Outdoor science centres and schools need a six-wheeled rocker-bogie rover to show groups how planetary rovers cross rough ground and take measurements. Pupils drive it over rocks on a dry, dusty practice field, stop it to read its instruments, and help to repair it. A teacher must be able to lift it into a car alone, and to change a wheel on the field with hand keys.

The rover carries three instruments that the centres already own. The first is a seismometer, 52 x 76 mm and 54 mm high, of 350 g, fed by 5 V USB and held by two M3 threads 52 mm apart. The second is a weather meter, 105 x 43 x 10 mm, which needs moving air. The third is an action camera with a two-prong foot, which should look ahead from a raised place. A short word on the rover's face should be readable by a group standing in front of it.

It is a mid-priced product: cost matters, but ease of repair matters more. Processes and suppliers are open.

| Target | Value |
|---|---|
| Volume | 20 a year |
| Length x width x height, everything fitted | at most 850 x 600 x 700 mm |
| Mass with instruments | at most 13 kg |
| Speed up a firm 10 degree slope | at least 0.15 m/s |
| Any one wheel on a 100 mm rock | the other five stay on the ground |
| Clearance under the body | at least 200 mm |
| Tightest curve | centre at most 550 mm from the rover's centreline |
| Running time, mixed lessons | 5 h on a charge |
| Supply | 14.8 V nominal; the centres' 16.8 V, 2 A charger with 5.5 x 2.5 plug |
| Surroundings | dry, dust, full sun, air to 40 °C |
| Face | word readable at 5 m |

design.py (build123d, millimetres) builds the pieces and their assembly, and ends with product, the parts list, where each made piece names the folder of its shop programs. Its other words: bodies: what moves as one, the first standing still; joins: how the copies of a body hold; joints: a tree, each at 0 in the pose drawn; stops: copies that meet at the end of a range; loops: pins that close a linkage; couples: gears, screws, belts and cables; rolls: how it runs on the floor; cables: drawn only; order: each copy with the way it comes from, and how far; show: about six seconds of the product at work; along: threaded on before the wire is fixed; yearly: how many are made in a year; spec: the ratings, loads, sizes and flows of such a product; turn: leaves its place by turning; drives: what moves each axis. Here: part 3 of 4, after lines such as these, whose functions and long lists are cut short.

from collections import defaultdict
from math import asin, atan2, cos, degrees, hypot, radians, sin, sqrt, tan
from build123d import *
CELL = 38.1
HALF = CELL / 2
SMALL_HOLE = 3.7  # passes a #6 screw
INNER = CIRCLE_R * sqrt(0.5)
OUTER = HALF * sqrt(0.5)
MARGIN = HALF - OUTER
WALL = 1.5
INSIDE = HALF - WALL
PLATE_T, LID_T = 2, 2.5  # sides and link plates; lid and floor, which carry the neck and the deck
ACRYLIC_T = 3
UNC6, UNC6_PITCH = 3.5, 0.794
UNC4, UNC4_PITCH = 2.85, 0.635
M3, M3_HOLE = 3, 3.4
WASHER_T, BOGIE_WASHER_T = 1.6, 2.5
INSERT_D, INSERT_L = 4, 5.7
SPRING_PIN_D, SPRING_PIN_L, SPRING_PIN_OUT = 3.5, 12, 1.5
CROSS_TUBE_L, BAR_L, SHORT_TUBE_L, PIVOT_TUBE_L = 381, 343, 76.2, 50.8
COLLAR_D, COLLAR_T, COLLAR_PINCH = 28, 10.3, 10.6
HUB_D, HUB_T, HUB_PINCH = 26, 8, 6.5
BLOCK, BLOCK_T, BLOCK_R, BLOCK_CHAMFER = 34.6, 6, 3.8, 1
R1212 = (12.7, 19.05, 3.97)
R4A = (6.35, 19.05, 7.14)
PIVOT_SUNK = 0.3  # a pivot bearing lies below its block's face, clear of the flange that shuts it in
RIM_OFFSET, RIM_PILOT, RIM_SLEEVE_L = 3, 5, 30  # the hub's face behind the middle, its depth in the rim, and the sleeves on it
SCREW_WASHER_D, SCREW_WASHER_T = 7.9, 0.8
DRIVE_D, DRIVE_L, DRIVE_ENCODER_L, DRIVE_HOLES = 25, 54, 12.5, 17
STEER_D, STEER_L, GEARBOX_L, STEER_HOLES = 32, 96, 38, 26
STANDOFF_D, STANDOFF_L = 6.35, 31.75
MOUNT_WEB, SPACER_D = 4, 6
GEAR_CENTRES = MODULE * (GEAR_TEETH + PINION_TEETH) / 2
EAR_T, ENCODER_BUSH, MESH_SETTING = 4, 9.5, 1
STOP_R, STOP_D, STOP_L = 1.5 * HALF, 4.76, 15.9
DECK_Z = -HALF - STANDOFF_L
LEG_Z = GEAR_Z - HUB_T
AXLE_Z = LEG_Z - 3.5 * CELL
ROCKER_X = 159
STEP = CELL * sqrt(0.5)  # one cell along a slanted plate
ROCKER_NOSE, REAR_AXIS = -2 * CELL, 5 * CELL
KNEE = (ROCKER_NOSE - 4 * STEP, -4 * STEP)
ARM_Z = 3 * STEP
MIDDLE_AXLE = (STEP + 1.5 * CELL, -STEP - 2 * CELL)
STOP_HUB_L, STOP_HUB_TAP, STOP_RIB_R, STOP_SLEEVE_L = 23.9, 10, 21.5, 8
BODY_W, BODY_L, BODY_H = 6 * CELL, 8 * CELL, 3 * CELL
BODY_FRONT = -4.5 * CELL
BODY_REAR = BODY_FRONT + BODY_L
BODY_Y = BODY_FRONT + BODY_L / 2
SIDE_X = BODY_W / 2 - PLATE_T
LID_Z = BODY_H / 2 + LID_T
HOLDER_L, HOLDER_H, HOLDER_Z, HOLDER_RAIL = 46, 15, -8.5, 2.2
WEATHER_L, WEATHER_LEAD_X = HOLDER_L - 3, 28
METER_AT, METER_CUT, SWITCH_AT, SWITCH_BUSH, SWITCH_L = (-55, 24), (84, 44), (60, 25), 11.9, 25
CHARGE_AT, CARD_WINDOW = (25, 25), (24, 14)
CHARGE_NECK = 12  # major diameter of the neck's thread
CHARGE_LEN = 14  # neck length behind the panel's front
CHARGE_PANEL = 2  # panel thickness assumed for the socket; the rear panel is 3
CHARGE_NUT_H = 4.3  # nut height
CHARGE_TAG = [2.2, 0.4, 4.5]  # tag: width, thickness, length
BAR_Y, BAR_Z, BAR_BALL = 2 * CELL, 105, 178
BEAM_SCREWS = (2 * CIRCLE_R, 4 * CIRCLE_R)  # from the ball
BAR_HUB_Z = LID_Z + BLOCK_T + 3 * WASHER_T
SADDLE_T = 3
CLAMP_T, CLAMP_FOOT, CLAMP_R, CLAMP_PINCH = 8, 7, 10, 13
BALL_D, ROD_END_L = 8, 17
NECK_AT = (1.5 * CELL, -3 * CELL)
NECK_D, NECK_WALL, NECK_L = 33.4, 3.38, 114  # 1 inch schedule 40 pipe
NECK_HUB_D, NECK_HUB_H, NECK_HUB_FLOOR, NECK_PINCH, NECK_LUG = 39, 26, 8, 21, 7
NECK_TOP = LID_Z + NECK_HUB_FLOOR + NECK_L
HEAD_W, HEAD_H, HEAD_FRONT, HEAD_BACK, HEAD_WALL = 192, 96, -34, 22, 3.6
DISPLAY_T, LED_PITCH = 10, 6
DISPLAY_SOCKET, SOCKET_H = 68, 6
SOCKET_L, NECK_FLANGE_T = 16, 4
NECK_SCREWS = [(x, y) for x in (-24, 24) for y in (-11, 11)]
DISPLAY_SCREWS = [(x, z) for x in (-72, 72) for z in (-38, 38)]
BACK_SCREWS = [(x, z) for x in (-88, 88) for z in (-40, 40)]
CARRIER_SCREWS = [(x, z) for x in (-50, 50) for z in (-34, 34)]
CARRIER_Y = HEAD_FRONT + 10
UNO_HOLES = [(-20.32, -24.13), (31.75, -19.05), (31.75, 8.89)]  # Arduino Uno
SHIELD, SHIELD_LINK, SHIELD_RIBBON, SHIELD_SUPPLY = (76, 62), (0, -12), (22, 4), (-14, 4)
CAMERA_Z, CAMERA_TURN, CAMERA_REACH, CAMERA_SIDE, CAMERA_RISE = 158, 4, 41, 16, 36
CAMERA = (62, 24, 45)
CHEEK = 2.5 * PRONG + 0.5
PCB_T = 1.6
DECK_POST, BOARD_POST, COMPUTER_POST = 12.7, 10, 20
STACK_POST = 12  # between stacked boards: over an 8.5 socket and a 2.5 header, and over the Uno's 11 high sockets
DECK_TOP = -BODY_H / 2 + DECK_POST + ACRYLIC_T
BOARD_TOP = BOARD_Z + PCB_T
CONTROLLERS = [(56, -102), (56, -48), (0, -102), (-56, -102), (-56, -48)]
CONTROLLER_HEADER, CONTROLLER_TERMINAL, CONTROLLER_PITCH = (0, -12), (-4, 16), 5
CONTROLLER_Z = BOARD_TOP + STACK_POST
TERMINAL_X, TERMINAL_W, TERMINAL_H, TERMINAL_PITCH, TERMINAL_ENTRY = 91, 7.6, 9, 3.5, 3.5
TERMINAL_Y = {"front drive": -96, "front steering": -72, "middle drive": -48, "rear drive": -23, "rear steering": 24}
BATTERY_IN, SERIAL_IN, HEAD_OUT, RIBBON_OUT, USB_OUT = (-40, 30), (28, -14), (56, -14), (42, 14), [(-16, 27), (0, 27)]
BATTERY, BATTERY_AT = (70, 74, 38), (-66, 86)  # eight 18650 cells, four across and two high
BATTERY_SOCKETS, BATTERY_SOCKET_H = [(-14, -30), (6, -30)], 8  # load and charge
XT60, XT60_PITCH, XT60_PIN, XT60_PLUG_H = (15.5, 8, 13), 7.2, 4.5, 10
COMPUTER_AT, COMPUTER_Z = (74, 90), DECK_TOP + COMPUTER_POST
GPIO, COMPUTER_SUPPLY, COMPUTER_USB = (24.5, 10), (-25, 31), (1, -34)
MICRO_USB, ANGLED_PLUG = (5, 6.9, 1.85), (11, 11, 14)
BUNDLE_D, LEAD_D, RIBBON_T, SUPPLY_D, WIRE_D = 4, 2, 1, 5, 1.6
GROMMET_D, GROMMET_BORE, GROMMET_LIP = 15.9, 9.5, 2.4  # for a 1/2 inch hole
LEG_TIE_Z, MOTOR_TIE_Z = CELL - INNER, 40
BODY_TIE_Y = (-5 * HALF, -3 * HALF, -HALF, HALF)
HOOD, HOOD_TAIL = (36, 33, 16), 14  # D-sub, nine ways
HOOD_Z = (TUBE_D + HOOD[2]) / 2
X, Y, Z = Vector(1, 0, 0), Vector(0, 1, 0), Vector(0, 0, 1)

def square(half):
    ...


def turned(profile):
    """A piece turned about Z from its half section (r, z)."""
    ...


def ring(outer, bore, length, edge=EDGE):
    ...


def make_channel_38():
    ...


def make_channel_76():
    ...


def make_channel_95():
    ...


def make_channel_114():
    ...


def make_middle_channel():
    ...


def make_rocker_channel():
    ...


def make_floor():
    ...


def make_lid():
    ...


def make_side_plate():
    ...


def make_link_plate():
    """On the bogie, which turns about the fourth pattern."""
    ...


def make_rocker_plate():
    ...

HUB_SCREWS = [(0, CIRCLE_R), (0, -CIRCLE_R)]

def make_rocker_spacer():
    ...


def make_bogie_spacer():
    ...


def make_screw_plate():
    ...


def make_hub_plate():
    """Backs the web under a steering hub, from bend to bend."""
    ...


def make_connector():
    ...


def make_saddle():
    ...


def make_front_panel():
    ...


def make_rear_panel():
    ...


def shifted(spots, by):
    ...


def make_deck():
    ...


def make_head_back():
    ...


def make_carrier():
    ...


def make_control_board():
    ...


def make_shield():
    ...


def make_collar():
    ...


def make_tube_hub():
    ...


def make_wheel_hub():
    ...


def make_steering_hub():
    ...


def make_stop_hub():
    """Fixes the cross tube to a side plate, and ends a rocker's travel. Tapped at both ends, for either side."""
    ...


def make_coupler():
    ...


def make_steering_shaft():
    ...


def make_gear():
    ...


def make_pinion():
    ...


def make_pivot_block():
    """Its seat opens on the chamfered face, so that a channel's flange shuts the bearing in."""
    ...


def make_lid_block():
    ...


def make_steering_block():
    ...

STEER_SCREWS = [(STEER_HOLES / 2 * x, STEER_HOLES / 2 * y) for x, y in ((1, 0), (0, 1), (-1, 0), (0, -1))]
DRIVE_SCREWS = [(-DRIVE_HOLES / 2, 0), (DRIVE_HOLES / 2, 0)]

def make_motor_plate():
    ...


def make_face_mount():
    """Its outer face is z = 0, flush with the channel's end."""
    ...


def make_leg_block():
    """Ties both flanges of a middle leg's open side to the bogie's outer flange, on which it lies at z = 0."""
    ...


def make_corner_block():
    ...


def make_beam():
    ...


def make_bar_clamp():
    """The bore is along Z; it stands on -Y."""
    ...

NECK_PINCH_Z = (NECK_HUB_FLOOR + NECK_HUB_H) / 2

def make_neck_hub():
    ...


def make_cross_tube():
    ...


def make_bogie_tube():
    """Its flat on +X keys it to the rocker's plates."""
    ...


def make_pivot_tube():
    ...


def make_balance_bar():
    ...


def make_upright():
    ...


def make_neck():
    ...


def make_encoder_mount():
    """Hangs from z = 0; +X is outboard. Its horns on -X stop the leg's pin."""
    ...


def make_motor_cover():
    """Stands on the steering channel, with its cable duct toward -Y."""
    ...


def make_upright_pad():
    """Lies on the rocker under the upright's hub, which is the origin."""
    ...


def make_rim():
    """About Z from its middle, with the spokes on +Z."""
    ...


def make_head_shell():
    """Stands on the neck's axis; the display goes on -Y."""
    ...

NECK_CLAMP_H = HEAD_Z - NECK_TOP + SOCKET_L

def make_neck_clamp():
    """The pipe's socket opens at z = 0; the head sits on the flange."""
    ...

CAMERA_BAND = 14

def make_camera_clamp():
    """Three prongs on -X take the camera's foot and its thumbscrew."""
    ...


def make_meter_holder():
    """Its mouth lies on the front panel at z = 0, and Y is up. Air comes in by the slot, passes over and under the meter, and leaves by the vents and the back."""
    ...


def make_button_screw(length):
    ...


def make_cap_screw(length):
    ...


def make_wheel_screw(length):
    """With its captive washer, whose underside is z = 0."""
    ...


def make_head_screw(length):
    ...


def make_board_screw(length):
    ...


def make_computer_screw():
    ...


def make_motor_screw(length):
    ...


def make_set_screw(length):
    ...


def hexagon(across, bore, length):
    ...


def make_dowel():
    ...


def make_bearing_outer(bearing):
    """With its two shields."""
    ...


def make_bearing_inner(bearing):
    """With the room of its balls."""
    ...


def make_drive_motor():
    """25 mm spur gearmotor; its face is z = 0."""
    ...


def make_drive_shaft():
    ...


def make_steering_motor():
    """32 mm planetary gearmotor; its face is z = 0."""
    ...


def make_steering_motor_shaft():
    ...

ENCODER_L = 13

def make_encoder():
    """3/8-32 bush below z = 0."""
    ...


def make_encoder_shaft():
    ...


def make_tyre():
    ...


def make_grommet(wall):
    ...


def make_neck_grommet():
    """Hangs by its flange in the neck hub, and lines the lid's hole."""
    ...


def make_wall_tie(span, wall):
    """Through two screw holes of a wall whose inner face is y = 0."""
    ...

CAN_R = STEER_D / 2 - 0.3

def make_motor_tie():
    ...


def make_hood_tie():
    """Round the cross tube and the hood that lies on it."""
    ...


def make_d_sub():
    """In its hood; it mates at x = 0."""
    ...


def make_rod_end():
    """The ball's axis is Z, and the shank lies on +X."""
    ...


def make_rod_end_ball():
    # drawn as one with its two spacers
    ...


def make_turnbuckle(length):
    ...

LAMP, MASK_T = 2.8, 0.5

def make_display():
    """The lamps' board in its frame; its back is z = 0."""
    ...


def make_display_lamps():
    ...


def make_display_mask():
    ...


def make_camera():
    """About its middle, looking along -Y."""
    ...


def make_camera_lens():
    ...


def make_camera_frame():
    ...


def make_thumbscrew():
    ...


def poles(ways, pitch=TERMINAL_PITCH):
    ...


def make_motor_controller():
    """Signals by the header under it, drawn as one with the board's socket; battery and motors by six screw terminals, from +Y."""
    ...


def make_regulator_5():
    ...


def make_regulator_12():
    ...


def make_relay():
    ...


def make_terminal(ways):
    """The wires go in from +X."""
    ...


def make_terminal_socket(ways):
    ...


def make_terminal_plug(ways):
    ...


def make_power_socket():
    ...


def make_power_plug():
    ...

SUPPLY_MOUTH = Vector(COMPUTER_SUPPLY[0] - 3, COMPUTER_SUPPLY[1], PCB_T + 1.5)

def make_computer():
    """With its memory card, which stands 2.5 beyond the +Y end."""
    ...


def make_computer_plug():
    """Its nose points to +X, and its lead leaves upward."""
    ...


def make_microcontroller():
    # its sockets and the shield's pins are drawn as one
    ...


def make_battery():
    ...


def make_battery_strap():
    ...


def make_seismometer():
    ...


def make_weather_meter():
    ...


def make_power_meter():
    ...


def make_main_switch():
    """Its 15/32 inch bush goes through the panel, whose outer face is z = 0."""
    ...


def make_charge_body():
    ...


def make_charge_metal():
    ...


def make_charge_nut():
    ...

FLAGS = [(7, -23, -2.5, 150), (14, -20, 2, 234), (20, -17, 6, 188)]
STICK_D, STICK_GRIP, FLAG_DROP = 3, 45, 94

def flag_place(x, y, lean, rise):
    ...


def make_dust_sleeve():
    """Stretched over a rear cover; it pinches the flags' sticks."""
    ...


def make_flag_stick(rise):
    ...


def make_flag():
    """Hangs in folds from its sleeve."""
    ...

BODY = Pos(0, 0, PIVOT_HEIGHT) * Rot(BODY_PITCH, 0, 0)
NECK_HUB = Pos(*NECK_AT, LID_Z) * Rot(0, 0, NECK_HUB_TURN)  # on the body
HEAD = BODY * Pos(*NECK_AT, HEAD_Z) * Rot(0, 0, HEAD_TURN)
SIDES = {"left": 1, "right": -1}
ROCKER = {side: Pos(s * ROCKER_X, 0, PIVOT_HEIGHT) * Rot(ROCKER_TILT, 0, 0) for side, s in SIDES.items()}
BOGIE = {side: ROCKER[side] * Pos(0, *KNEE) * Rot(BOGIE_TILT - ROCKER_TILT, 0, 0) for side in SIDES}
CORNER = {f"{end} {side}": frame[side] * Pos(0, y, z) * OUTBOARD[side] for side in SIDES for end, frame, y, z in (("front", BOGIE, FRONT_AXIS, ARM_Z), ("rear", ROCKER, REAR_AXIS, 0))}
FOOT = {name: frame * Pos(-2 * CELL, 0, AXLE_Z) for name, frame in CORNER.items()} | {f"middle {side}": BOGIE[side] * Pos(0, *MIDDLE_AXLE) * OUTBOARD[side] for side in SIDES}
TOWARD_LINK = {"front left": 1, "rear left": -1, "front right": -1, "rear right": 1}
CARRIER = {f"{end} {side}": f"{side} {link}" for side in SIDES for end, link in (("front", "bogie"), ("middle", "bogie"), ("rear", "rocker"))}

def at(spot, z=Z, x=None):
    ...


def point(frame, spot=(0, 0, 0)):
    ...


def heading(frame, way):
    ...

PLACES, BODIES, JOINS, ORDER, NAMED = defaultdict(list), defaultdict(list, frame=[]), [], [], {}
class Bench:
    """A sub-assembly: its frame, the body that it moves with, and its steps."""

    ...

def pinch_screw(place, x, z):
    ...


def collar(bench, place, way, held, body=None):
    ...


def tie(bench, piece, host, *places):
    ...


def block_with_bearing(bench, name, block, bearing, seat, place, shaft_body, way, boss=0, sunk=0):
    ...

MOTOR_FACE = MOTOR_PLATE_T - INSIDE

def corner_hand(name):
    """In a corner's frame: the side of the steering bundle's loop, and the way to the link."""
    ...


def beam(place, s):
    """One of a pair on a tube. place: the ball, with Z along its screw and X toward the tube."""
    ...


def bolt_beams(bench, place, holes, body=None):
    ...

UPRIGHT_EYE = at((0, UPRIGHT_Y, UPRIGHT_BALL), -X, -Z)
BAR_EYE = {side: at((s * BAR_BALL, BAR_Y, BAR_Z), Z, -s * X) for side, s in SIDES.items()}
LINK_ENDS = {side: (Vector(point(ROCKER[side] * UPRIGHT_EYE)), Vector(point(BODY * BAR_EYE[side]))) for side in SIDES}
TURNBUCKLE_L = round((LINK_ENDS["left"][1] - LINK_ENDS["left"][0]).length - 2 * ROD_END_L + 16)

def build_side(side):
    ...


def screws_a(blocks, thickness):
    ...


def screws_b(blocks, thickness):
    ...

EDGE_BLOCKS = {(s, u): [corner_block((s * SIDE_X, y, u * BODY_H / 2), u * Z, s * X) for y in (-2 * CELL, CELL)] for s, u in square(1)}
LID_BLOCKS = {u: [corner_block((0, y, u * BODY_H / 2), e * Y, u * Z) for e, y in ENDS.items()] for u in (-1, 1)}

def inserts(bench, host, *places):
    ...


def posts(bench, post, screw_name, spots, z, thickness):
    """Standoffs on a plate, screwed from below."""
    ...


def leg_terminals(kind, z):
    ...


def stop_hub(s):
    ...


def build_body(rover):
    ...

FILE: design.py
def build_lid(rover):
    lid, bar = rover.aside("lid"), "balance bar"
    lid.put("Lid", Pos(0, BODY_Y, BODY_H / 2))
    lid.put("Corner block", *LID_BLOCKS[1], way=-Z)
    lid.screw("Button screw 6", *screws_b(LID_BLOCKS[1], LID_T))
    NAMED["neck hub"], = lid.put("Neck hub", NECK_HUB, way=Z)
    lid.screw("Button screw 10", *[NECK_HUB * at((x, y, -LID_T), -Z) for x, y in square(INNER)])
    JOINS.append([*lid.put("Neck grommet", NECK_HUB * Pos(0, 0, NECK_HUB_FLOOR), way=Z), NAMED["neck hub"], "press"])  # its ribs are not drawn
    block_with_bearing(lid, "upper lid block", "Lid block", "Pivot bearing", R1212, Pos(0, BAR_Y, LID_Z), bar, Z)
    block_with_bearing(lid, "lower lid block", "Pivot block", "Pivot bearing", R1212, at((0, BAR_Y, BODY_H / 2), -Z, X), bar, -Z, sunk=PIVOT_SUNK)
    lid.screw("Cap screw 13", *[Pos(x, BAR_Y + y, LID_Z + BLOCK_T) for x, y in square(OUTER)])
    top = lid.aside("balance bar", Pos(0, BAR_Y, 0), bar)
    saddle = BAR_HUB_Z + HUB_T
    top.put("Saddle", Pos(0, 0, saddle))
    clamps = [at((s * OUTER - CLAMP_T / 2, 0, BAR_Z), X, Y) for s in (-1, 1)]
    clamp, = top.put("Tube hub", Pos(0, 0, BAR_HUB_Z), way=-Z)
    top.screw("Button screw 10", *[Pos(x, y, saddle + SADDLE_T) for x, y in HUB_SCREWS])
    pivot, = top.put("Pivot tube", Pos(0, 0, saddle - PIVOT_TUBE_L), way=-Z)
    top.screw("Cap screw 10", pinch_screw(Pos(0, 0, BAR_HUB_Z), COLLAR_PINCH, HUB_T / 2))
    held = top.put("Bar clamp", *clamps, way=Z)
    top.screw("Button screw 10", *[at((x, y, saddle), -Z) for x, y in square(OUTER)])
    tube_name, = top.put("Balance bar", at((-BAR_L / 2, 0, BAR_Z), X, Z), way=X, travel=BAR_L)
    top.screw("Cap screw 10", *[pinch_screw(place, CLAMP_PINCH, CLAMP_T / 2) for place in clamps])
    JOINS.extend([[clamp, pivot, "clamp"]] + [[name, tube_name, "clamp"] for name in held])
    for k in range(3):
        top.put("Washer", Pos(0, 0, BAR_HUB_Z - (k + 1) * WASHER_T), way=-Z)
    lid.take(top, Z)
    under = BODY_H / 2 - BLOCK_T + PIVOT_SUNK
    for k in range(2):
        lid.put("Washer", Pos(0, BAR_Y, under - (k + 1) * WASHER_T), way=-Z, body=bar)
    collar(lid, Pos(0, BAR_Y, under - 2 * WASHER_T - COLLAR_T), -Z, pivot, bar)
    rover.take(lid, Z)
    rover.screw("Button screw 6", *screws_a(EDGE_BLOCKS[-1, 1] + EDGE_BLOCKS[1, 1], LID_T))
    rover.screw("Button screw 10", *screws_a(LID_BLOCKS[1], ACRYLIC_T))


def hang_suspension(rover):
    cross, = rover.put("Cross tube", at((-CROSS_TUBE_L / 2, 0, 0), X), way=X, travel=CROSS_TUBE_L)
    for side, s in SIDES.items():
        on_tube = lambda x: at((s * x, 0, 0), s * X, s * Y)
        inner, outer = BODY_W / 2 + STOP_HUB_L, ROCKER_X + HALF + 0.1
        rover.screw("Cap screw 10", pinch_screw(stop_hub(s), COLLAR_PINCH, STOP_HUB_L / 2))
        JOINS.append([NAMED[f"{side} stop hub"], cross, "clamp"])
        rover.put("Washer", on_tube(inner), way=s * X)
        rover.take(build_side(side), s * X)
        rover.put("Washer", on_tube(outer), way=s * X)
        collar(rover, on_tube(outer + WASHER_T), s * X, cross)
    for kind in ("drive", "steering"):  # a bundle gets its plug once it is through the grommets
        plugs = rover.put(f"{kind.capitalize()} plug", *leg_terminals(kind, BOARD_TOP + TERMINAL_H), way=Z, travel=90)
        JOINS.extend([plug, socket, "press"] for plug, socket in zip(plugs, NAMED[f"{kind} terminals"]))
    socket, _ = rover.step([rover.copy("D-sub socket", Pos(0, 0, HOOD_Z)), rover.copy("D-sub plug", Pos(0, 0, HOOD_Z) * Rot(0, 0, 180))], Z)
    tie(rover, "Hood tie", cross, at((HOOD[0] / 4, 0, 0), X, Y))
    JOINS.append(["Hood tie-1", socket, "tie"])


def add_link(rover, side):
    link, bar, (start, end) = Bench(f"{side} link", Pos(), f"{side} link"), "balance bar", LINK_ENDS[side]
    along = (end - start).normalized()
    link.put("Turnbuckle", at((start + end) / 2, along))
    for eye, out, body in ((ROCKER[side] * UPRIGHT_EYE, -along, f"{side} rocker"), (BODY * BAR_EYE[side], along, bar)):
        axis = Vector(heading(eye, Z))
        link.put("Turnbuckle nut", at(Vector(point(eye)) - out * ROD_END_L, -out), way=out)
        link.step([link.copy("Rod end", at(point(eye), axis - out * axis.dot(out), -out)), link.copy("Rod end ball", eye, body)], out)
    rover.put("Beam", beam(BAR_EYE[side], -1), way=-Z, body=bar)
    rover.take(link, Z)
    rover.put("Beam", beam(BAR_EYE[side], 1), way=Z, body=bar)
    bolt_beams(rover, BAR_EYE[side], (0, *BEAM_SCREWS), bar)
    bolt_beams(rover, BODY.inverse() * ROCKER[side] * UPRIGHT_EYE, (0,), f"{side} rocker")


UNO = at((0, CARRIER_Y + ACRYLIC_T + BOARD_POST, HEAD_H / 2), Y, -X)  # in the head: Z to the rear, Y up
SHIELD_Z = PCB_T + STACK_POST


def printed_clamp(bench, piece, place, z, way):
    name, = bench.put(piece, place, way=way)
    inserts(bench, name, place * at((NECK_PINCH, -NECK_LUG, z), -Y))
    return name, place * at((NECK_PINCH, NECK_LUG, z), Y)


def build_mast(rover):
    neck, = rover.put("Neck", Pos(*NECK_AT, NECK_TOP - NECK_L), way=Z)
    rover.screw("Cap screw 10", pinch_screw(NECK_HUB, NECK_PINCH, NECK_PINCH_Z))  # tightened to 0.4 N m, which the pipe bears for good
    mount = rover.aside("camera", Pos(*NECK_AT, CAMERA_Z) * Rot(0, 0, CAMERA_TURN))
    band, pinch_at = printed_clamp(mount, "Camera clamp", Pos(0, 0, -CAMERA_BAND / 2) * Rot(0, 0, 90), CAMERA_BAND / 2, None)
    middle = Pos(CAMERA_SIDE, -CAMERA_REACH, CAMERA_RISE)
    frame, _, _ = mount.step([mount.copy("Camera frame", middle), mount.copy("Camera", middle), mount.copy("Camera lens", middle * at((15.5, -CAMERA[1] / 2 - 4, 7), -Y, X))], Z)
    mount.screw("Thumbscrew nut", at((CAMERA_SIDE - CHEEK, -CAMERA_REACH, 0), -X, Z))
    mount.screw("Thumbscrew", at((CAMERA_SIDE + CHEEK, -CAMERA_REACH, 0), X, Z))
    JOINS.append([frame, band, "clamp"])
    rover.take(mount, Z)
    rover.screw("Head screw 13", BODY.inverse() * mount.frame * pinch_at)
    head = Bench("head", HEAD, "frame")
    shell, = head.put("Head shell", Pos())
    back = lambda spots, y: [at((x, y, HEAD_H / 2 + z), Y) for x, z in spots]
    inserts(head, shell, *[at((x, y, 0), -Z) for x, y in NECK_SCREWS], *back(CARRIER_SCREWS, CARRIER_Y), *back(BACK_SCREWS, HEAD_BACK - ACRYLIC_T))
    face = at((0, HEAD_FRONT, HEAD_H / 2), -Y, X)
    head.step([head.copy("Display", face), head.copy("Display lamps", face * Pos(0, 0, DISPLAY_T - 2 * MASK_T)), head.copy("Display mask", face * Pos(0, 0, DISPLAY_T - MASK_T))], -Y)
    head.screw("Board screw 8", *back(DISPLAY_SCREWS, HEAD_FRONT + 3))
    stack = head.aside("head boards", UNO)
    stack.put("Carrier", Pos(0, 0, -BOARD_POST - ACRYLIC_T))
    posts(stack, "Board standoff", "Board screw 6", UNO_HOLES, -BOARD_POST, ACRYLIC_T)
    stack.put("Microcontroller", Pos(), way=Z)
    stack.put("Shield spacer", *[Pos(x, y, PCB_T) for x, y in UNO_HOLES], way=Z)
    stack.put("Shield", Pos(0, 0, SHIELD_Z), way=Z)
    stack.screw("Board screw 20", *[Pos(x, y, SHIELD_Z + PCB_T) for x, y in UNO_HOLES])
    head.take(stack, Y)
    head.screw("Head screw 8", *back(CARRIER_SCREWS, CARRIER_Y + ACRYLIC_T))
    head.put("Head back", at((0, HEAD_BACK - ACRYLIC_T, HEAD_H / 2), Y, X), way=Y)
    head.screw("Head screw 8", *back(BACK_SCREWS, HEAD_BACK))
    socket, pinch_at = printed_clamp(head, "Neck clamp", Pos(0, 0, -NECK_CLAMP_H) * Rot(0, 0, 90), SOCKET_L / 2, -Z)
    head.screw("Head screw 8", *[at((x, y, -NECK_FLANGE_T), -Z) for x, y in NECK_SCREWS])
    rover.take(head, Z)
    rover.screw("Head screw 13", BODY.inverse() * HEAD * pinch_at)
    JOINS.extend([name, neck, "clamp"] for name in (NAMED["neck hub"], band, socket))


def dress(name):
    corner = Bench(name, CORNER[name], CARRIER[name], ORDER)
    cover, = corner.put("Motor cover", Rot(0, 0, 90 - 90 * TOWARD_LINK[name]), way=Z, travel=90)
    JOINS.append([cover, NAMED[f"{name} channel"], "snap"])
    if name.startswith("rear"):
        sleeve, = corner.put("Dust sleeve", Rot(0, 0, 90 + 90 * TOWARD_LINK[name]), way=Z, travel=90)
        JOINS.append([sleeve, cover, "press"])  # it holds by its stretch
    if name == "rear left":
        for k, (flag, cloth, turn) in enumerate(zip(FLAGS, ("White flag", "White flag", "Black flag"), (55, 50, 40))):
            place = flag_place(*flag)
            stick, _ = corner.step([corner.copy(f"Flag stick {'ABC'[k]}", place), corner.copy(cloth, place * Rot(0, 0, turn))], heading(place, Z), STICK_GRIP + 5)
            JOINS.append([stick, sleeve, "press"])  # tucked into the knit


def build_rover():
    rover = Bench("rover", BODY, "frame", ORDER)
    build_body(rover)
    hang_suspension(rover)
    build_lid(rover)
    for side in SIDES:
        add_link(rover, side)
    build_mast(rover)
    for name in CORNER:
        dress(name)


build_rover()


def copies(piece, shape):
    return [shape.moved(place) for place in PLACES[piece]]


# ---------------------------------------------------------------- cables

LANE = 4.5  # two bundles side by side in a channel
ENTRY_Z = BOARD_TOP + TERMINAL_H + TERMINAL_ENTRY

IN_HOLE = {"drive": (-2, 1.2), "steering": (2, 1.2), "middle": (0, -2.3)}  # three bundles in one grommet
ASIDE = (GROMMET_BORE - BUNDLE_D) / 2  # one bundle against a grommet's side
TIED_AT = {"front drive": BODY_TIE_Y[0], "front steering": BODY_TIE_Y[1] - BUNDLE_D / 2, "middle drive": BODY_TIE_Y[1] + BUNDLE_D / 2, "rear drive": BODY_TIE_Y[2], "rear steering": BODY_TIE_Y[3]}
TURN_R = {"front drive": 18, "front steering": 16, "middle drive": 23, "rear drive": 22, "rear steering": 15}


def along(body, frame, *points):
    return [[body, point(frame, spot), heading(frame, way)] for spot, way in points]


def cable(d, *stretches, finish="black rubber"):
    return {"d": d, "finish": finish, "through": sum(stretches, [])}


MOTOR_LEADS = [((-9, 0, DRIVE_D / 2), Z), ((BUNDLE_D / 2 - INSIDE, 0, LEG_TIE_Z), Z)]  # on a foot, up to their tie


def from_drive_motor(name):
    u, a = corner_hand(name)
    top, reach = LEG_Z - AXLE_Z, 50 - 12 * u
    spare = [((-6, 0, 80), Z), ((-24, -3 * a, 106), (-1, 0, 0.8)), ((-reach, -8 * a, 150), Z), ((22 - reach, -10 * a, 176), X), ((HALF + ASIDE, 0, top), -Z), ((HALF / 2, 0, top - HALF / 2 - ASIDE), -X)]
    leg = [*MOTOR_LEADS, *(spare if name.startswith("front") else []), ((-ASIDE, 0, top), Z)]
    loop = [((-64, 16 * a, -42), (1, a, 0)), ((-24, 44 * a, -58), (1, 0.2 * a, 0)), ((-2 * u, CELL * a, -HALF), Z), ((-LANE * u, 1.5 * CELL * a, 0), a * Y)]
    return along(f"{name} leg", FOOT[name], *leg) + along(CARRIER[name], CORNER[name], *loop)


def from_steering_motor(name):
    u, a = corner_hand(name)
    tab = MOTOR_FACE + STEER_L + 7.5
    return along(CARRIER[name], CORNER[name], ((-0.6, -8.3 * a, tab), -a * Y), ((-1, -21 * a, tab - 13), -Z), ((-1, -a * (CAN_R + BUNDLE_D / 2), MOTOR_TIE_Z), -Z), ((-1, -21 * a, HALF), -Z),
                 ((-12 * u, -30 * a, -16), (-0.2 * u, -0.2 * a, -1)), ((14 * u, -38 * a, -42), u * X), ((44 * u, -5 * a, -26), (0.2 * u, a, 0.7)), ((HALF * u, 20.5 * a, -1.5), -u * X),
                 ((LANE * u, CELL * a, 0), a * Y))


def encoder_lead(name):
    """Under the motor's tie and up to its tabs, where it goes into the steering bundle's braid."""
    a = TOWARD_LINK[name]
    return along(CARRIER[name], CORNER[name], ((GEAR_CENTRES, 0, DECK_Z + ENCODER_L), Z), ((24, -14 * a, -27), (-0.4, -a, 0.3)), ((9, -23 * a, -5), (-0.3, 0, 1)), ((2.4, -19.5 * a, HALF), Z),
                 ((2.1, -17 * a, MOTOR_TIE_Z), Z), ((2.6, -19 * a, MOTOR_FACE + STEER_L - 4), Z), ((2.4, -8.3 * a, MOTOR_FACE + STEER_L + 7), a * Y))


def over_bogie(side, x):
    """The drive bundle ends up inboard; on the right it passes over the other."""
    lane = SIDES[side] * x
    return (along(f"{side} bogie", BOGIE[side], ((x, -ARM_Z, ARM_Z), Y), ((x, -CELL, CELL + 8), Y - Z), (((x + lane) / 2, 0, HALF + (lane - x) / 3), Y))
            + along(f"{side} rocker", ROCKER[side], ((lane, KNEE[0] + 2 * STEP, KNEE[1] + 2 * STEP), Y + Z), ((lane, ROCKER_NOSE + 16, 1.2), Y)))


def from_middle_motor(side):
    """Out of its channel's end, down through the top and up again, then in a sag to the rocker."""
    s, y, top = SIDES[side], MIDDLE_AXLE[0], HALF - STEP
    loop = [((-5 * s, y + 18, top - 24), (0.2 * s, 1, 0.3)), ((0, y + 40, top + 4), Z), ((0, y + 20, top + 24), -Y), ((0, y, top), -Z), ((0, y - HALF, top - HALF), -Y), ((0, y - CELL, top), Z)]
    return (along(f"{side} bogie", FOOT[f"middle {side}"], *MOTOR_LEADS, ((-10, 0, 1.25 * CELL), Z)) + along(f"{side} bogie", BOGIE[side], *loop)
            + along(f"{side} rocker", ROCKER[side], ((9 * s, -114, -98), (0.1 * s, 1, 0.2)), ((6 * s, -56, -68), (-0.1 * s, 0.8, 1)), ((4 * s, -40, -24), (0, 0.1, 1))))


def into_body(side, hole, lane, terminal):
    """One turn inside the body gives the rocker its slack; then a tie on the side plate, and its plug."""
    s, (y, z) = SIDES[side], IN_HOLE[lane]
    y, tied, wall = hole - y * hole / CELL, TIED_AT[terminal], SIDE_X - BUNDLE_D / 2
    between = lambda share: y + (tied - y) * share
    r = TURN_R[terminal]
    drift = (tied - y) / r / 4
    turn = [((s * (wall - r), between(0.05), z), (-s, drift / 2, 0)), ((s * (wall - 2 * r), between(0.35), z + r), (0, drift, 1)), ((s * (wall - r), between(0.7), z + 2 * r), (s, drift, 0))]
    return (along(f"{side} rocker", ROCKER[side], ((-s * HALF, y, z), -s * X))
            + along("frame", BODY, ((s * SIDE_X, y, z), -s * X), *turn, ((s * wall, between(0.95), z + r), (0, drift / 2, -1)), ((s * wall, tied, MARGIN), -Z),
                    ((s * (TERMINAL_X + TERMINAL_W / 2), TERMINAL_Y[terminal], ENTRY_Z), (-s, (TERMINAL_Y[terminal] - tied) / 30, 0))))


def leg_cables():
    found = [cable(LEAD_D, encoder_lead(name)) for name in CORNER]
    for side, s in SIDES.items():
        for lane, start, x in (("drive", from_drive_motor, -LANE), ("steering", from_steering_motor, LANE)):
            found.append(cable(BUNDLE_D, start(f"front {side}"), over_bogie(side, x), into_body(side, -CELL, lane, f"front {lane}")))
            found.append(cable(BUNDLE_D, start(f"rear {side}"), along(f"{side} rocker", ROCKER[side], ((s * x, 1.6 * CELL, 1.2), -Y)), into_body(side, CELL, lane, f"rear {lane}")))
        found.append(cable(BUNDLE_D, from_middle_motor(side), into_body(side, -CELL, "middle", "middle drive")))
    return found


def controller_wires():
    """Battery and two motors: six wires from the board's terminal up to each controller's."""
    low, high = BOARD_TOP + TERMINAL_ENTRY, CONTROLLER_Z + PCB_T + TERMINAL_ENTRY
    r = (high - low) / 2
    return [cable(WIRE_D, along("frame", BODY * Pos(x, y + TERMINAL_W / 2, 0), ((a, 0, low), Y), (((a + b) / 2, r, low + r), (b - a, 0, 3 * r)), ((b, 0, high), -Y)), finish=("red rubber", "black rubber")[k % 2])
            for x, y in shifted(CONTROLLERS, CONTROLLER_TERMINAL) for k, (a, b) in enumerate(zip(poles(6), poles(6, CONTROLLER_PITCH)))]


def body_cables():
    inside = lambda *points: along("frame", BODY, *points)
    (meter_x, meter_z), meter_y = METER_AT, BODY_REAR + ACRYLIC_T - 22
    (switch_x, switch_z), switch_y = SWITCH_AT, BODY_REAR - SWITCH_L
    (charge_x, charge_z), charge_y = CHARGE_AT, BODY_REAR + ACRYLIC_T - CHARGE_LEN - CHARGE_TAG[2]
    (load_x, pack_y), (feed_x, _) = shifted(BATTERY_SOCKETS, BATTERY_AT)
    gpio, (usb_x, usb_y) = shifted([GPIO, COMPUTER_USB], COMPUTER_AT)
    supply = Vector(*COMPUTER_AT, COMPUTER_Z) + SUPPLY_MOUTH + Vector(-ANGLED_PLUG[0] / 2, 0, 0.75 * ANGLED_PLUG[2])
    pack, computer, shield = DECK_TOP + BATTERY[2] + BATTERY_SOCKET_H, COMPUTER_Z + PCB_T, SHIELD_Z + PCB_T
    display = lambda s: along("frame", HEAD, ((46 * s, 15, HEAD_H / 2 + 4), s * X), ((DISPLAY_SOCKET * s, -8, HEAD_H / 2), -Y), ((DISPLAY_SOCKET * s, HEAD_FRONT + SOCKET_H, HEAD_H / 2), -Y))
    return [
        cable(SUPPLY_D, inside(((load_x, pack_y, pack), Z), ((load_x + 28, pack_y, 33), X), ((25, pack_y, 28), (1, 0, -0.2)), ((switch_x, 88, switch_z - 7), Y), ((switch_x, switch_y, switch_z - 7), Y)), finish="red rubber"),
        cable(SUPPLY_D, inside(((switch_x, switch_y, switch_z + 7), -Y), ((switch_x - 22, 88, switch_z + 6), -X), ((meter_x + 55, 90, meter_z + 5), -X), ((meter_x + 32, meter_y, meter_z + 3), Y)), finish="red rubber"),
        cable(SUPPLY_D, inside(((BATTERY_IN[0], meter_y, meter_z), -Y), ((BATTERY_IN[0], BATTERY_IN[1] + 28, meter_z - 2), -Y), ((*BATTERY_IN, BOARD_TOP + XT60[2] + XT60_PLUG_H), -Z)), finish="red rubber"),
        cable(3, inside(((feed_x, pack_y, pack), Z), ((feed_x + 14, pack_y + 8, 16), (1, 0.5, 0)), ((0, 74, 19), (1, 0.2, 0.1)), ((charge_x, 102, charge_z), Y), ((charge_x, charge_y, charge_z), Y))),
        cable(3, inside(((WEATHER_LEAD_X, BODY_FRONT + WEATHER_L + 0.3, HOLDER_Z), Y), ((WEATHER_LEAD_X, -90, 0), (0, 1, 0.6)), ((WEATHER_LEAD_X, -30, 30), Y), ((56, 6, 24), (1, 1, -0.9)),
                        ((usb_x, usb_y - 22, computer + 12), Y), ((usb_x, usb_y - 8.5, computer + 12), Y))),
        cable(RIBBON_T, inside(((*RIBBON_OUT, BOARD_TOP), Z), ((66, 56, 12), (0.6, 1, 0)), ((*gpio, computer + 8.5), -Z)), finish="grey plastic"),
        cable(3, inside(((*USB_OUT[1], BOARD_TOP), Z), ((26, 66, 8), (0.3, 1, 0)), ((supply.X, supply.Y - 16, supply.Z + 16), Y), (supply, -Z))),
        cable(3, inside(((*USB_OUT[0], BOARD_TOP), Z), ((-16, 46, 10), Y), ((-16, 66, DECK_TOP + 28), -Z))),
        cable(3, inside(((usb_x, usb_y - 8.5, computer + 4), -Y), ((usb_x - 8, 4, -13), (-0.5, -1, 0)), ((*SERIAL_IN, BOARD_TOP), -Z))),
        cable(BUNDLE_D, inside(((*HEAD_OUT, BOARD_TOP), Z), ((HEAD_OUT[0] + 6, -12, -4), (0, 0.4, 1)), ((HOOD[0], 0, HOOD_Z), -X))),
        cable(BUNDLE_D, inside(((-HOOD[0], 0, HOOD_Z), -X), ((-60, -30, 20), -Y), ((0, -90, 26), (1, -0.4, 0)), ((*NECK_AT, BODY_H / 2 - 5), Z), ((*NECK_AT, NECK_TOP), Z)),
              along("frame", HEAD, ((0, 5, 0), (0, 0.3, 1)), ((0, 15.5, 23), Z)), along("frame", HEAD * UNO, ((*SHIELD_LINK, shield), -Z))),
        cable(RIBBON_T, along("frame", HEAD * UNO, ((*SHIELD_RIBBON, shield), Z)), display(-1), finish="grey plastic"),
        cable(3, along("frame", HEAD * UNO, ((*SHIELD_SUPPLY, shield), Z)), display(1), finish="red rubber"),
    ]


if __name__ == "__main__":
    assembly = Compound(children=[
        *copies("Channel 38", make_channel_38()),  # Channel 38
        *copies("Channel 76", make_channel_76()),  # Channel 76
        *copies("Channel 95", make_channel_95()),  # Channel 95
        *copies("Channel 114", make_channel_114()),  # Channel 114
        *copies("Middle channel", make_middle_channel()),  # Middle channel
        *copies("Rocker channel", make_rocker_channel()),  # Rocker channel
        *copies("Floor", make_floor()),  # Floor
        *copies("Lid", make_lid()),  # Lid
        *copies("Side plate", make_side_plate()),  # Side plate
        *copies("Link plate", make_link_plate()),  # Link plate
        *copies("Rocker plate", make_rocker_plate()),  # Rocker plate
        *copies("Hub plate", make_hub_plate()),  # Hub plate
        *copies("Rocker spacer", make_rocker_spacer()),  # Rocker spacer
        *copies("Bogie spacer", make_bogie_spacer()),  # Bogie spacer
        *copies("Saddle", make_saddle()),  # Saddle
        *copies("Screw plate", make_screw_plate()),  # Screw plate
        *copies("Connector", make_connector()),  # Connector
        *copies("Collar", make_collar()),  # Collar
        *copies("Tube hub", make_tube_hub()),  # Tube hub
        *copies("Stop hub", make_stop_hub()),  # Stop hub
        *copies("Wheel hub", make_wheel_hub()),  # Wheel hub
        *copies("Steering hub", make_steering_hub()),  # Steering hub
        *copies("Coupler", make_coupler()),  # Coupler
        *copies("Pivot block", make_pivot_block()),  # Pivot block
        *copies("Lid block", make_lid_block()),  # Lid block
        *copies("Steering block", make_steering_block()),  # Steering block
        *copies("Motor plate", make_motor_plate()),  # Motor plate
        *copies("Face mount", make_face_mount()),  # Face mount
        *copies("Leg block", make_leg_block()),  # Leg block
        *copies("Corner block", make_corner_block()),  # Corner block
        *copies("Beam", make_beam()),  # Beam
        *copies("Bar clamp", make_bar_clamp()),  # Bar clamp
        *copies("Neck hub", make_neck_hub()),  # Neck hub
        *copies("Cross tube", make_cross_tube()),  # Cross tube
        *copies("Bogie tube", make_bogie_tube()),  # Bogie tube
        *copies("Pivot tube", make_pivot_tube()),  # Pivot tube
        *copies("Balance bar", make_balance_bar()),  # Balance bar
        *copies("Upright", make_upright()),  # Upright
        *copies("Gear", make_gear()),  # Gear
        *copies("Pinion", make_pinion()),  # Pinion
        *copies("Steering shaft", make_steering_shaft()),  # Steering shaft
        *copies("Neck", make_neck()),  # Neck
        *copies("Front panel", make_front_panel()),  # Front panel
        *copies("Rear panel", make_rear_panel()),  # Rear panel
        *copies("Head back", make_head_back()),  # Head back
        *copies("Deck", make_deck()),  # Deck
        *copies("Carrier", make_carrier()),  # Carrier
        *copies("Encoder mount", make_encoder_mount()),  # Encoder mount
        *copies("Meter holder", make_meter_holder()),  # Meter holder
        *copies("Motor cover", make_motor_cover()),  # Motor cover
        *copies("Upright pad", make_upright_pad()),  # Upright pad
        *copies("Head shell", make_head_shell()),  # Head shell
        *copies("Neck clamp", make_neck_clamp()),  # Neck clamp
        *copies("Camera clamp", make_camera_clamp()),  # Camera clamp
        *copies("Rim", make_rim()),  # Rim
        *copies("Control board", make_control_board()),  # Control board
        *copies("Shield", make_shield()),  # Shield
        *copies("Button screw 6", make_button_screw(6.35)),  # Button screw 6
        *copies("Button screw 10", make_button_screw(9.5)),  # Button screw 10
        *copies("Button screw 11", make_button_screw(11.1)),  # Button screw 11
        *copies("Button screw 13", make_button_screw(12.7)),  # Button screw 13
        *copies("Button screw 14", make_button_screw(14.3)),  # Button screw 14
        *copies("Button screw 16", make_button_screw(15.9)),  # Button screw 16
        *copies("Button screw 22", make_button_screw(22.2)),  # Button screw 22
        *copies("Button screw 29", make_button_screw(28.6)),  # Button screw 29
        *copies("Cap screw 10", make_cap_screw(9.5)),  # Cap screw 10
        *copies("Cap screw 13", make_cap_screw(12.7)),  # Cap screw 13
        *copies("Cap screw 16", make_cap_screw(15.9)),  # Cap screw 16
        *copies("Wheel screw 38", make_wheel_screw(38.1)),  # Wheel screw 38
        *copies("Head screw 8", make_head_screw(7.9)),  # Head screw 8
        *copies("Head screw 13", make_head_screw(12.7)),  # Head screw 13
        *copies("Board screw 6", make_board_screw(6)),  # Board screw 6
        *copies("Board screw 8", make_board_screw(8)),  # Board screw 8
        *copies("Board screw 20", make_board_screw(20)),  # Board screw 20
        *copies("Motor screw 6", make_motor_screw(6)),  # Motor screw 6
        *copies("Motor screw 10", make_motor_screw(10)),  # Motor screw 10
        *copies("Set screw 3", make_set_screw(3)),  # Set screw 3
        *copies("Set screw 6", make_set_screw(6)),  # Set screw 6
        *copies("Computer screw", make_computer_screw()),  # Computer screw
        *copies("Lock nut", hexagon(7.94, UNC6, 4.5)),  # Lock nut
        *copies("Encoder nut", hexagon(12.7, ENCODER_BUSH, 2.4)),  # Encoder nut
        *copies("Switch nut", hexagon(14.3, SWITCH_BUSH, 2.4)),  # Switch nut
        *copies("Charge nut", make_charge_nut()),  # Charge nut
        *copies("Turnbuckle nut", hexagon(5.5, M3, 2.4)),  # Turnbuckle nut
        *copies("Thumbscrew nut", hexagon(8, 5, 4.7)),  # Thumbscrew nut
        *copies("Thumbscrew", make_thumbscrew()),  # Thumbscrew
        *copies("Insert", turned([(UNC4 / 2, 0), (INSERT_D / 2, 0), (INSERT_D / 2, -INSERT_L), (UNC4 / 2, -INSERT_L)])),  # Insert
        *copies("Standoff 32", ring(STANDOFF_D, UNC6, STANDOFF_L, 0)),  # Standoff 32
        *copies("Standoff 13", ring(STANDOFF_D, UNC6, DECK_POST, 0)),  # Standoff 13
        *copies("Stop pin", ring(STOP_D, UNC6, STOP_L, 0)),  # Stop pin
        *copies("Board standoff", hexagon(5.5, M3, BOARD_POST)),  # Board standoff
        *copies("Controller standoff", hexagon(5.5, M3, STACK_POST)),  # Controller standoff
        *copies("Computer standoff", hexagon(5, 2.5, COMPUTER_POST)),  # Computer standoff
        *copies("Shield spacer", ring(5, 3.2, STACK_POST, 0)),  # Shield spacer
        *copies("Mount spacer", ring(SPACER_D + 0.05, SMALL_HOLE, MOUNT_WEB, 0.2)),  # Mount spacer
        *copies("Rim sleeve", ring(SPACER_D + 0.05, SMALL_HOLE, RIM_SLEEVE_L, 0.2)),  # Rim sleeve
        *copies("Stop sleeve", ring(SPACER_D, SMALL_HOLE, STOP_SLEEVE_L, 0.2)),  # Stop sleeve
        *copies("Spring pin", ring(SPRING_PIN_D, 2, SPRING_PIN_L)),  # Spring pin
        *copies("Dowel", make_dowel()),  # Dowel
        *copies("Body grommet", make_grommet(PLATE_T)),  # Body grommet
        *copies("Channel grommet", make_grommet(WALL)),  # Channel grommet
        *copies("Neck grommet", make_neck_grommet()),  # Neck grommet
        *copies("Washer", ring(17, 13, WASHER_T, 0)),  # Washer
        *copies("Bogie washer", ring(24, 13, BOGIE_WASHER_T, 0)),  # Bogie washer
        *copies("Pivot bearing outer ring", make_bearing_outer(R1212)),  # Pivot bearing outer ring
        *copies("Pivot bearing inner ring", make_bearing_inner(R1212)),  # Pivot bearing inner ring
        *copies("Steering bearing outer ring", make_bearing_outer(R4A)),  # Steering bearing outer ring
        *copies("Steering bearing inner ring", make_bearing_inner(R4A)),  # Steering bearing inner ring
        *copies("Drive motor", make_drive_motor()),  # Drive motor
        *copies("Drive motor shaft", make_drive_shaft()),  # Drive motor shaft
        *copies("Steering motor", make_steering_motor()),  # Steering motor
        *copies("Steering motor shaft", make_steering_motor_shaft()),  # Steering motor shaft
        *copies("Encoder", make_encoder()),  # Encoder
        *copies("Encoder shaft", make_encoder_shaft()),  # Encoder shaft
        *copies("Tyre", make_tyre()),  # Tyre
        *copies("Rod end", make_rod_end()),  # Rod end
        *copies("Rod end ball", make_rod_end_ball()),  # Rod end ball
        *copies("Turnbuckle", make_turnbuckle(TURNBUCKLE_L)),  # Turnbuckle
        *copies("Display", make_display()),  # Display
        *copies("Display lamps", make_display_lamps()),  # Display lamps
        *copies("Display mask", make_display_mask()),  # Display mask
        *copies("Camera", make_camera()),  # Camera
        *copies("Camera lens", make_camera_lens()),  # Camera lens
        *copies("Camera frame", make_camera_frame()),  # Camera frame
        *copies("Motor controller", make_motor_controller()),  # Motor controller
        *copies("Regulator 5 V", make_regulator_5()),  # Regulator 5 V
        *copies("Regulator 12 V", make_regulator_12()),  # Regulator 12 V
        *copies("Relay", make_relay()),  # Relay
        *copies("Controller terminal", make_terminal(6)),  # Controller terminal
        *copies("Drive terminal", make_terminal_socket(6)),  # Drive terminal
        *copies("Drive plug", make_terminal_plug(6)),  # Drive plug
        *copies("Steering terminal", make_terminal_socket(5)),  # Steering terminal
        *copies("Steering plug", make_terminal_plug(5)),  # Steering plug
        *copies("Power terminal", make_power_socket()),  # Power terminal
        *copies("Power plug", make_power_plug()),  # Power plug
        *copies("Computer", make_computer()),  # Computer
        *copies("Computer plug", make_computer_plug()),  # Computer plug
        *copies("Microcontroller", make_microcontroller()),  # Microcontroller
        *copies("Battery", make_battery()),  # Battery
        *copies("Battery strap", make_battery_strap()),  # Battery strap
        *copies("Leg tie", make_wall_tie(2 * INNER, WALL)),  # Leg tie
        *copies("Body tie", make_wall_tie(2 * MARGIN, PLATE_T)),  # Body tie
        *copies("Motor tie", make_motor_tie()),  # Motor tie
        *copies("Hood tie", make_hood_tie()),  # Hood tie
        *copies("D-sub socket", make_d_sub()),  # D-sub socket
        *copies("D-sub plug", make_d_sub()),  # D-sub plug
        *copies("Seismometer", make_seismometer()),  # Seismometer
        *copies("Weather meter", make_weather_meter()),  # Weather meter
        *copies("Power meter", make_power_meter()),  # Power meter
        *copies("Main switch", make_main_switch()),  # Main switch
        *copies("Charge socket", make_charge_body()),  # Charge socket
        *copies("Charge contacts", make_charge_metal()),  # Charge contacts
        *copies("Dust sleeve", make_dust_sleeve()),  # Dust sleeve
        *copies("Flag stick A", make_flag_stick(FLAGS[0][3])),  # Flag stick A
        *copies("Flag stick B", make_flag_stick(FLAGS[1][3])),  # Flag stick B
        *copies("Flag stick C", make_flag_stick(FLAGS[2][3])),  # Flag stick C
        *copies("White flag", make_flag()),  # White flag
        *copies("Black flag", make_flag()),  # Black flag
    ])


def made(folder, material, finish):
    return {"folder": folder, "material": material, "finish": finish}


def bought(name, finish, grams=None, **words):
    return {"bought": name, "finish": finish, **({"grams": grams} if grams else {}), **words}


def male(d, pitch, length):
    return {"male": True, "d": d, "pitch": pitch, "from": [0, 0, 0], "to": [0, 0, -length]}


def female(d, pitch, depth, spot=(0, 0)):
    return {"male": False, "d": d, "pitch": pitch, "from": [*spot, 0], "to": [*spot, depth]}


def inch_screw(name, d, pitch, length):
    return bought(f"{name}, with nylon patch", "stainless steel", material="stainless steel 304", threads=[male(d, pitch, length)])


def hinge(name, on, moves, frame, axis, **words):
    return {"name": name, "type": "hinge", "on": on, "moves": moves, "at": point(frame), "axis": heading(frame, axis), **words}


DRIVE_MOTOR = "spur gear motor 25 mm, 12 V, 172:1, 31 rpm, 1.1 A at stall, with hardened shaft and Hall encoder"
STEERING_MOTOR = "planetary gear motor 32 mm, 12 V, 30 rpm, 2 A at stall"
ENCODER = "absolute magnetic shaft encoder 12 mm, 0-5 V"
ROD_END = "ball rod end M3 with spacer ball, bore 3.6"
DISPLAY = "LED matrix display 16 x 32, 6 mm pitch, 5 V 2 A"
ACTION_CAMERA = "action camera with its own cell, in its frame"
FLAG = "stick flag"
CABLE_TIE = "cable tie 2.5 mm"
D_SUB = "D-sub plug and socket, nine ways, with hoods and jackscrews"
DC_SOCKET = "DC barrel socket, panel 5.5 x 2.5, M12, 24 V 5 A"
POWER_PLUG = "keyed plug and board socket XT60, 30 A"
# The wheels steer about one centre, 500 or more to the side: the outer rear leg turns 25 degrees at most, and so clears the body at any rocker angle.
TURN = {"front left steering": 38, "rear left steering": -36, "front right steering": 23, "rear right steering": -21}  # about a centre 560 to the left

product = {
    "name": "Six-wheeled rocker-bogie rover",
    "yearly": 20,
    "pieces": {  # motor screws, set screws and turnbuckles go in with threadlocker
        "Channel 38": made("channel_38", "aluminium 5052-H32", "aluminium"),
        "Channel 76": made("channel_76", "aluminium 5052-H32", "aluminium"),
        "Channel 95": made("channel_95", "aluminium 5052-H32", "aluminium"),
        "Channel 114": made("channel_114", "aluminium 5052-H32", "aluminium"),
        "Middle channel": made("middle_channel", "aluminium 5052-H32", "aluminium"),
        "Rocker channel": made("rocker_channel", "aluminium 5052-H32", "aluminium"),
        "Floor": made("floor", "aluminium 5052-H32", "aluminium"),
        "Lid": made("lid", "aluminium 5052-H32", "aluminium"),
        "Side plate": made("side_plate", "aluminium 5052-H32", "aluminium"),
        "Link plate": made("link_plate", "aluminium 5052-H32", "aluminium"),
        "Rocker plate": made("rocker_plate", "aluminium 5052-H32", "aluminium"),
        "Hub plate": made("hub_plate", "aluminium 5052-H32", "aluminium"),
        "Rocker spacer": made("rocker_spacer", "aluminium 5052-H32", "aluminium"),
        "Bogie spacer": made("bogie_spacer", "aluminium 5052-H32", "aluminium"),
        "Saddle": made("saddle", "aluminium 5052-H32", "aluminium"),
        "Screw plate": made("screw_plate", "aluminium 6061-T6", "aluminium"),
        "Connector": made("connector", "aluminium 6061-T6", "aluminium"),
        "Collar": made("collar", "aluminium 6061-T6", "aluminium"),
        "Tube hub": made("tube_hub", "aluminium 6061-T6", "aluminium"),
        "Stop hub": made("stop_hub", "aluminium 6061-T6", "aluminium"),
        "Wheel hub": made("wheel_hub", "aluminium 6061-T6", "aluminium"),
        "Steering hub": made("steering_hub", "aluminium 6061-T6", "aluminium"),
        "Coupler": made("coupler", "aluminium 6061-T6", "aluminium"),
        "Pivot block": made("pivot_block", "aluminium 6061-T6", "aluminium"),
        "Lid block": made("lid_block", "aluminium 6061-T6", "aluminium"),
        "Steering block": made("steering_block", "aluminium 6061-T6", "aluminium"),
        "Motor plate": made("motor_plate", "aluminium 6061-T6", "aluminium"),
        "Face mount": made("face_mount", "aluminium 6061-T6", "aluminium"),
        "Leg block": made("leg_block", "aluminium 6061-T6", "aluminium"),
        "Corner block": made("corner_block", "aluminium 6061-T6", "aluminium"),
        "Beam": made("beam", "aluminium 6061-T6", "aluminium"),
        "Bar clamp": made("bar_clamp", "aluminium 6061-T6", "aluminium"),
        "Neck hub": made("neck_hub", "aluminium 6061-T6", "aluminium"),
        "Cross tube": made("cross_tube", "aluminium 6061-T6", "aluminium"),
        "Bogie tube": made("bogie_tube", "aluminium 6061-T6", "aluminium"),
        "Pivot tube": made("pivot_tube", "aluminium 6061-T6", "aluminium"),
        "Balance bar": made("balance_bar", "aluminium 6061-T6", "aluminium"),
        "Upright": made("upright", "aluminium 6061-T6", "aluminium"),
        "Gear": made("gear", "aluminium 6061-T6", "black anodised aluminium"),
        "Pinion": made("pinion", "brass C360", "brass"),
        "Steering shaft": made("steering_shaft", "stainless steel 420", "stainless steel"),
        "Neck": made("neck", "PVC", "#e0921e plastic"),
        "Front panel": made("front_panel", "acrylic", "#10348c plastic"),
        "Rear panel": made("rear_panel", "acrylic", "#10348c plastic"),
        "Head back": made("head_back", "acrylic", "#10348c plastic"),
        "Deck": made("deck", "acrylic", "clear"),
        "Carrier": made("carrier", "acrylic", "clear"),
        "Encoder mount": made("encoder_mount", "PETG", "#c42a8c plastic"),
        "Meter holder": made("meter_holder", "PETG", "#c42a8c plastic"),
        "Motor cover": made("motor_cover", "PETG", "#642c96 plastic"),
        "Upright pad": made("upright_pad", "PETG", "#642c96 plastic"),
        "Head shell": made("head_shell", "PETG", "#642c96 plastic"),
        "Neck clamp": made("neck_clamp", "PETG", "#b8b8b8 plastic"),
        "Camera clamp": made("camera_clamp", "PETG", "black plastic"),
        "Rim": made("rim", "PA12", "#26262a plastic"),
        "Control board": made("control_board", "FR4", "green plastic"),
        "Shield": made("shield", "FR4", "green plastic"),
        "Button screw 6": inch_screw("button head socket screw #6-32 x 1/4 in", UNC6, UNC6_PITCH, 6.35),
        "Button screw 10": inch_screw("button head socket screw #6-32 x 3/8 in", UNC6, UNC6_PITCH, 9.5),
        "Button screw 11": inch_screw("button head socket screw #6-32 x 7/16 in", UNC6, UNC6_PITCH, 11.1),
        "Button screw 13": inch_screw("button head socket screw #6-32 x 1/2 in", UNC6, UNC6_PITCH, 12.7),
        "Button screw 14": inch_screw("button head socket screw #6-32 x 9/16 in", UNC6, UNC6_PITCH, 14.3),
        "Button screw 16": inch_screw("button head socket screw #6-32 x 5/8 in", UNC6, UNC6_PITCH, 15.9),
        "Button screw 22": inch_screw("button head socket screw #6-32 x 7/8 in", UNC6, UNC6_PITCH, 22.2),
        "Button screw 29": inch_screw("button head socket screw #6-32 x 1-1/8 in", UNC6, UNC6_PITCH, 28.6),
        "Cap screw 10": inch_screw("socket cap screw #6-32 x 3/8 in", UNC6, UNC6_PITCH, 9.5),
        "Cap screw 13": inch_screw("socket cap screw #6-32 x 1/2 in", UNC6, UNC6_PITCH, 12.7),
        "Cap screw 16": inch_screw("socket cap screw #6-32 x 5/8 in", UNC6, UNC6_PITCH, 15.9),
        "Wheel screw 38": inch_screw("socket cap screw #6-32 x 1-1/2 in with captive washer", UNC6, UNC6_PITCH, 38.1 - SCREW_WASHER_T),
        "Head screw 8": inch_screw("button head socket screw #4-40 x 5/16 in", UNC4, UNC4_PITCH, 7.9),
        "Head screw 13": inch_screw("button head socket screw #4-40 x 1/2 in", UNC4, UNC4_PITCH, 12.7),
        "Board screw 6": {"bought": "ISO7380 M3x6"},
        "Board screw 8": {"bought": "ISO7380 M3x8"},
        "Board screw 20": {"bought": "ISO7380 M3x20"},
        "Motor screw 6": {"bought": "ISO10642 M3x6"},
        "Motor screw 10": {"bought": "ISO10642 M3x10"},
        "Set screw 3": {"bought": "ISO4026 M3x3"},
        "Set screw 6": {"bought": "ISO4026 M3x6"},
        "Computer screw": {"bought": "ISO4762 M2.5x6"},
        "Lock nut": bought("nylon-insert lock nut #6-32", "stainless steel", threads=[female(UNC6, UNC6_PITCH, 4.5)]),
        "Encoder nut": bought("panel nut 3/8-32", "zinc steel", threads=[female(ENCODER_BUSH, UNC6_PITCH, 2.4)]),
        "Switch nut": bought("panel nut 15/32-32", "zinc steel", threads=[female(SWITCH_BUSH, UNC6_PITCH, 2.4)]),
        "Charge nut": bought(DC_SOCKET, "nickel", 2.1, material="brass", threads=[{**female(CHARGE_NECK, 1, 0), "from": [0, 0, -CHARGE_PANEL - CHARGE_NUT_H], "to": [0, 0, -CHARGE_PANEL]}]),
        "Turnbuckle nut": {"bought": "ISO4032 M3"},
        "Thumbscrew nut": {"bought": "ISO4032 M5"},
        "Thumbscrew": bought("thumbscrew M5 with winged knob", "black plastic", 6, threads=[male(5, 0.8, 21)]),
        "Insert": bought("knurled heat-set insert #4-40", "brass", threads=[female(UNC4, UNC4_PITCH, -INSERT_L)]),
        "Standoff 32": bought("round standoff #6-32 x 1-1/4 in", "aluminium", threads=[female(UNC6, UNC6_PITCH, STANDOFF_L)]),
        "Standoff 13": bought("round standoff #6-32 x 1/2 in", "aluminium", threads=[female(UNC6, UNC6_PITCH, DECK_POST)]),
        "Stop pin": bought("round standoff #6-32 x 5/8 in", "stainless steel", threads=[female(UNC6, UNC6_PITCH, STOP_L)]),
        "Board standoff": bought("hexagon standoff M3 x 10, female-female", "brass", threads=[female(M3, 0.5, BOARD_POST)]),
        "Controller standoff": bought("hexagon standoff M3 x 12, female-female", "brass", threads=[female(M3, 0.5, STACK_POST)]),
        "Computer standoff": bought("hexagon standoff M2.5 x 20, female-female", "brass", threads=[female(2.5, 0.45, COMPUTER_POST)]),
        "Shield spacer": bought("spacer sleeve 3.2 x 5 x 12", "aluminium"),
        "Mount spacer": bought("knurled compression limiter 3.7 x 6 x 4", "aluminium"),
        "Rim sleeve": bought("knurled compression limiter 3.7 x 6 x 30", "aluminium"),
        "Stop sleeve": bought("spacer sleeve 3.7 x 6 x 8", "stainless steel"),
        "Spring pin": bought("slotted spring pin ISO 8752 3.5 x 12", "stainless steel"),
        "Dowel": {"bought": "ISO2338 3x12"},
        "Body grommet": bought("grommet, bore 3/8 in, for a 1/2 in hole in 2 mm sheet", "black rubber", material="rubber"),
        "Channel grommet": bought("grommet, bore 3/8 in, for a 1/2 in hole in 1.5 mm sheet", "black rubber", material="rubber"),
        "Neck grommet": bought("ribbed sleeve grommet 3/8 x 1/2 x 1/2 in", "black rubber", material="rubber"),
        "Washer": bought("nylon washer 13 x 17 x 1.6", "white plastic", material="PA6"),
        "Bogie washer": bought("self-adhesive nylon washer 13 x 24 x 2.5", "white plastic", material="PA6"),
        "Pivot bearing outer ring": bought("ball bearing R1212ZZ", "steel", 1.6),
        "Pivot bearing inner ring": bought("ball bearing R1212ZZ", "steel", 1.8),
        "Steering bearing outer ring": bought("ball bearing R4AZZ", "steel", 4.5),

        "Steering bearing inner ring": bought("ball bearing R4AZZ", "steel", 4.5),
        "Drive motor": bought(DRIVE_MOTOR, "zinc steel", 102, threads=[female(M3, 0.5, -6, spot) for spot in DRIVE_SCREWS]),
        "Drive motor shaft": bought(DRIVE_MOTOR, "steel", 2),
        "Steering motor": bought(STEERING_MOTOR, "zinc steel", 320, threads=[female(M3, 0.5, -6, spot) for spot in STEER_SCREWS]),
        "Steering motor shaft": bought(STEERING_MOTOR, "steel", 8),
        "Encoder": bought(ENCODER, "aluminium", 11, threads=[male(ENCODER_BUSH, UNC6_PITCH, 8)]),  # its lead is spliced into the steering bundle
        "Encoder shaft": bought(ENCODER, "stainless steel", 1.3),
        "Tyre": bought("model truck tyre 150 x 86 for a 3.8 in rim, with foam insert", "#3c3c3e rubber", 230, material="rubber"),
        "Rod end": bought(ROD_END, "#1c8cc0 paint", 2, material="aluminium", threads=[{**female(M3, 0.5, 0), "from": [ROD_END_L, 0, 0], "to": [7, 0, 0]}]),
        "Rod end ball": bought(ROD_END, "chrome", 2, material="steel"),
        "Turnbuckle": bought("turnbuckle rod M3, left and right hand", "zinc steel", threads=[{**male(M3, 0.5, 0), "from": [0, 0, s * 3], "to": [0, 0, s * TURNBUCKLE_L / 2]} for s in (-1, 1)]),
        "Display": bought(DISPLAY, "black plastic", 120, threads=[female(M3, 0.5, 7, spot) for spot in DISPLAY_SCREWS]),
        "Display lamps": bought(DISPLAY, "#d8d8d0 plastic", 50),
        "Display mask": bought(DISPLAY, "black plastic", 8),
        "Camera": bought(ACTION_CAMERA, "#9a9c9e plastic", 90),
        "Camera lens": bought(ACTION_CAMERA, "black plastic", 4),
        "Camera frame": bought(ACTION_CAMERA, "black plastic", 25),
        "Motor controller": bought("two-channel motor controller module 6-34 V, 2 x 7.5 A, encoder inputs", "#1c5a2c plastic", 18),
        "Regulator 5 V": bought("step-down regulator module 5 V 8 A", "#1c5a2c plastic", 5),
        "Regulator 12 V": bought("low-dropout step-down regulator module 12 V 2.2 A", "#1c5a2c plastic", 3),
        "Relay": bought("two-pole changeover relay for circuit boards, 5 V coil, 2 A", "black plastic", 2),
        "Controller terminal": bought("terminal block 6-way, 3.5 mm, 17 A", "#2c8c4c plastic", 5),
        "Drive terminal": bought("upright header for a pluggable terminal block, 6-way, 3.5 mm, 8 A", "#2c8c4c plastic", 2),
        "Drive plug": bought("keyed plug of a pluggable terminal block, 6-way, 3.5 mm, 8 A", "#2c8c4c plastic", 5),
        "Steering terminal": bought("upright header for a pluggable terminal block, 5-way, 3.5 mm, 8 A", "#2c8c4c plastic", 2),
        "Steering plug": bought("keyed plug of a pluggable terminal block, 5-way, 3.5 mm, 8 A", "#2c8c4c plastic", 4),
        "Power terminal": bought(POWER_PLUG, "yellow plastic", 4),
        "Power plug": bought(POWER_PLUG, "yellow plastic", 4),
        "Computer": bought("single-board computer with radio and memory card, 5 V 2.5 A", "#1c5a2c plastic", 45),
        "Computer plug": bought("right-angle micro-USB plug on its lead, 3 A", "black plastic", 3),
        "Microcontroller": bought("microcontroller board, Uno form, 12 V", "#14647c plastic", 25),
        "Battery": bought("lithium-ion battery pack 14.8 V 5.2 Ah 20 A, with protection and balancing board, thermistor, resettable fuse and charge port", "#2858b0 plastic", 400),
        "Battery strap": bought("hook-and-loop strap 20 mm", "black fabric", 6, material="fabric"),
        "Leg tie": bought(CABLE_TIE, "white plastic", material="PA6", flexible=True),
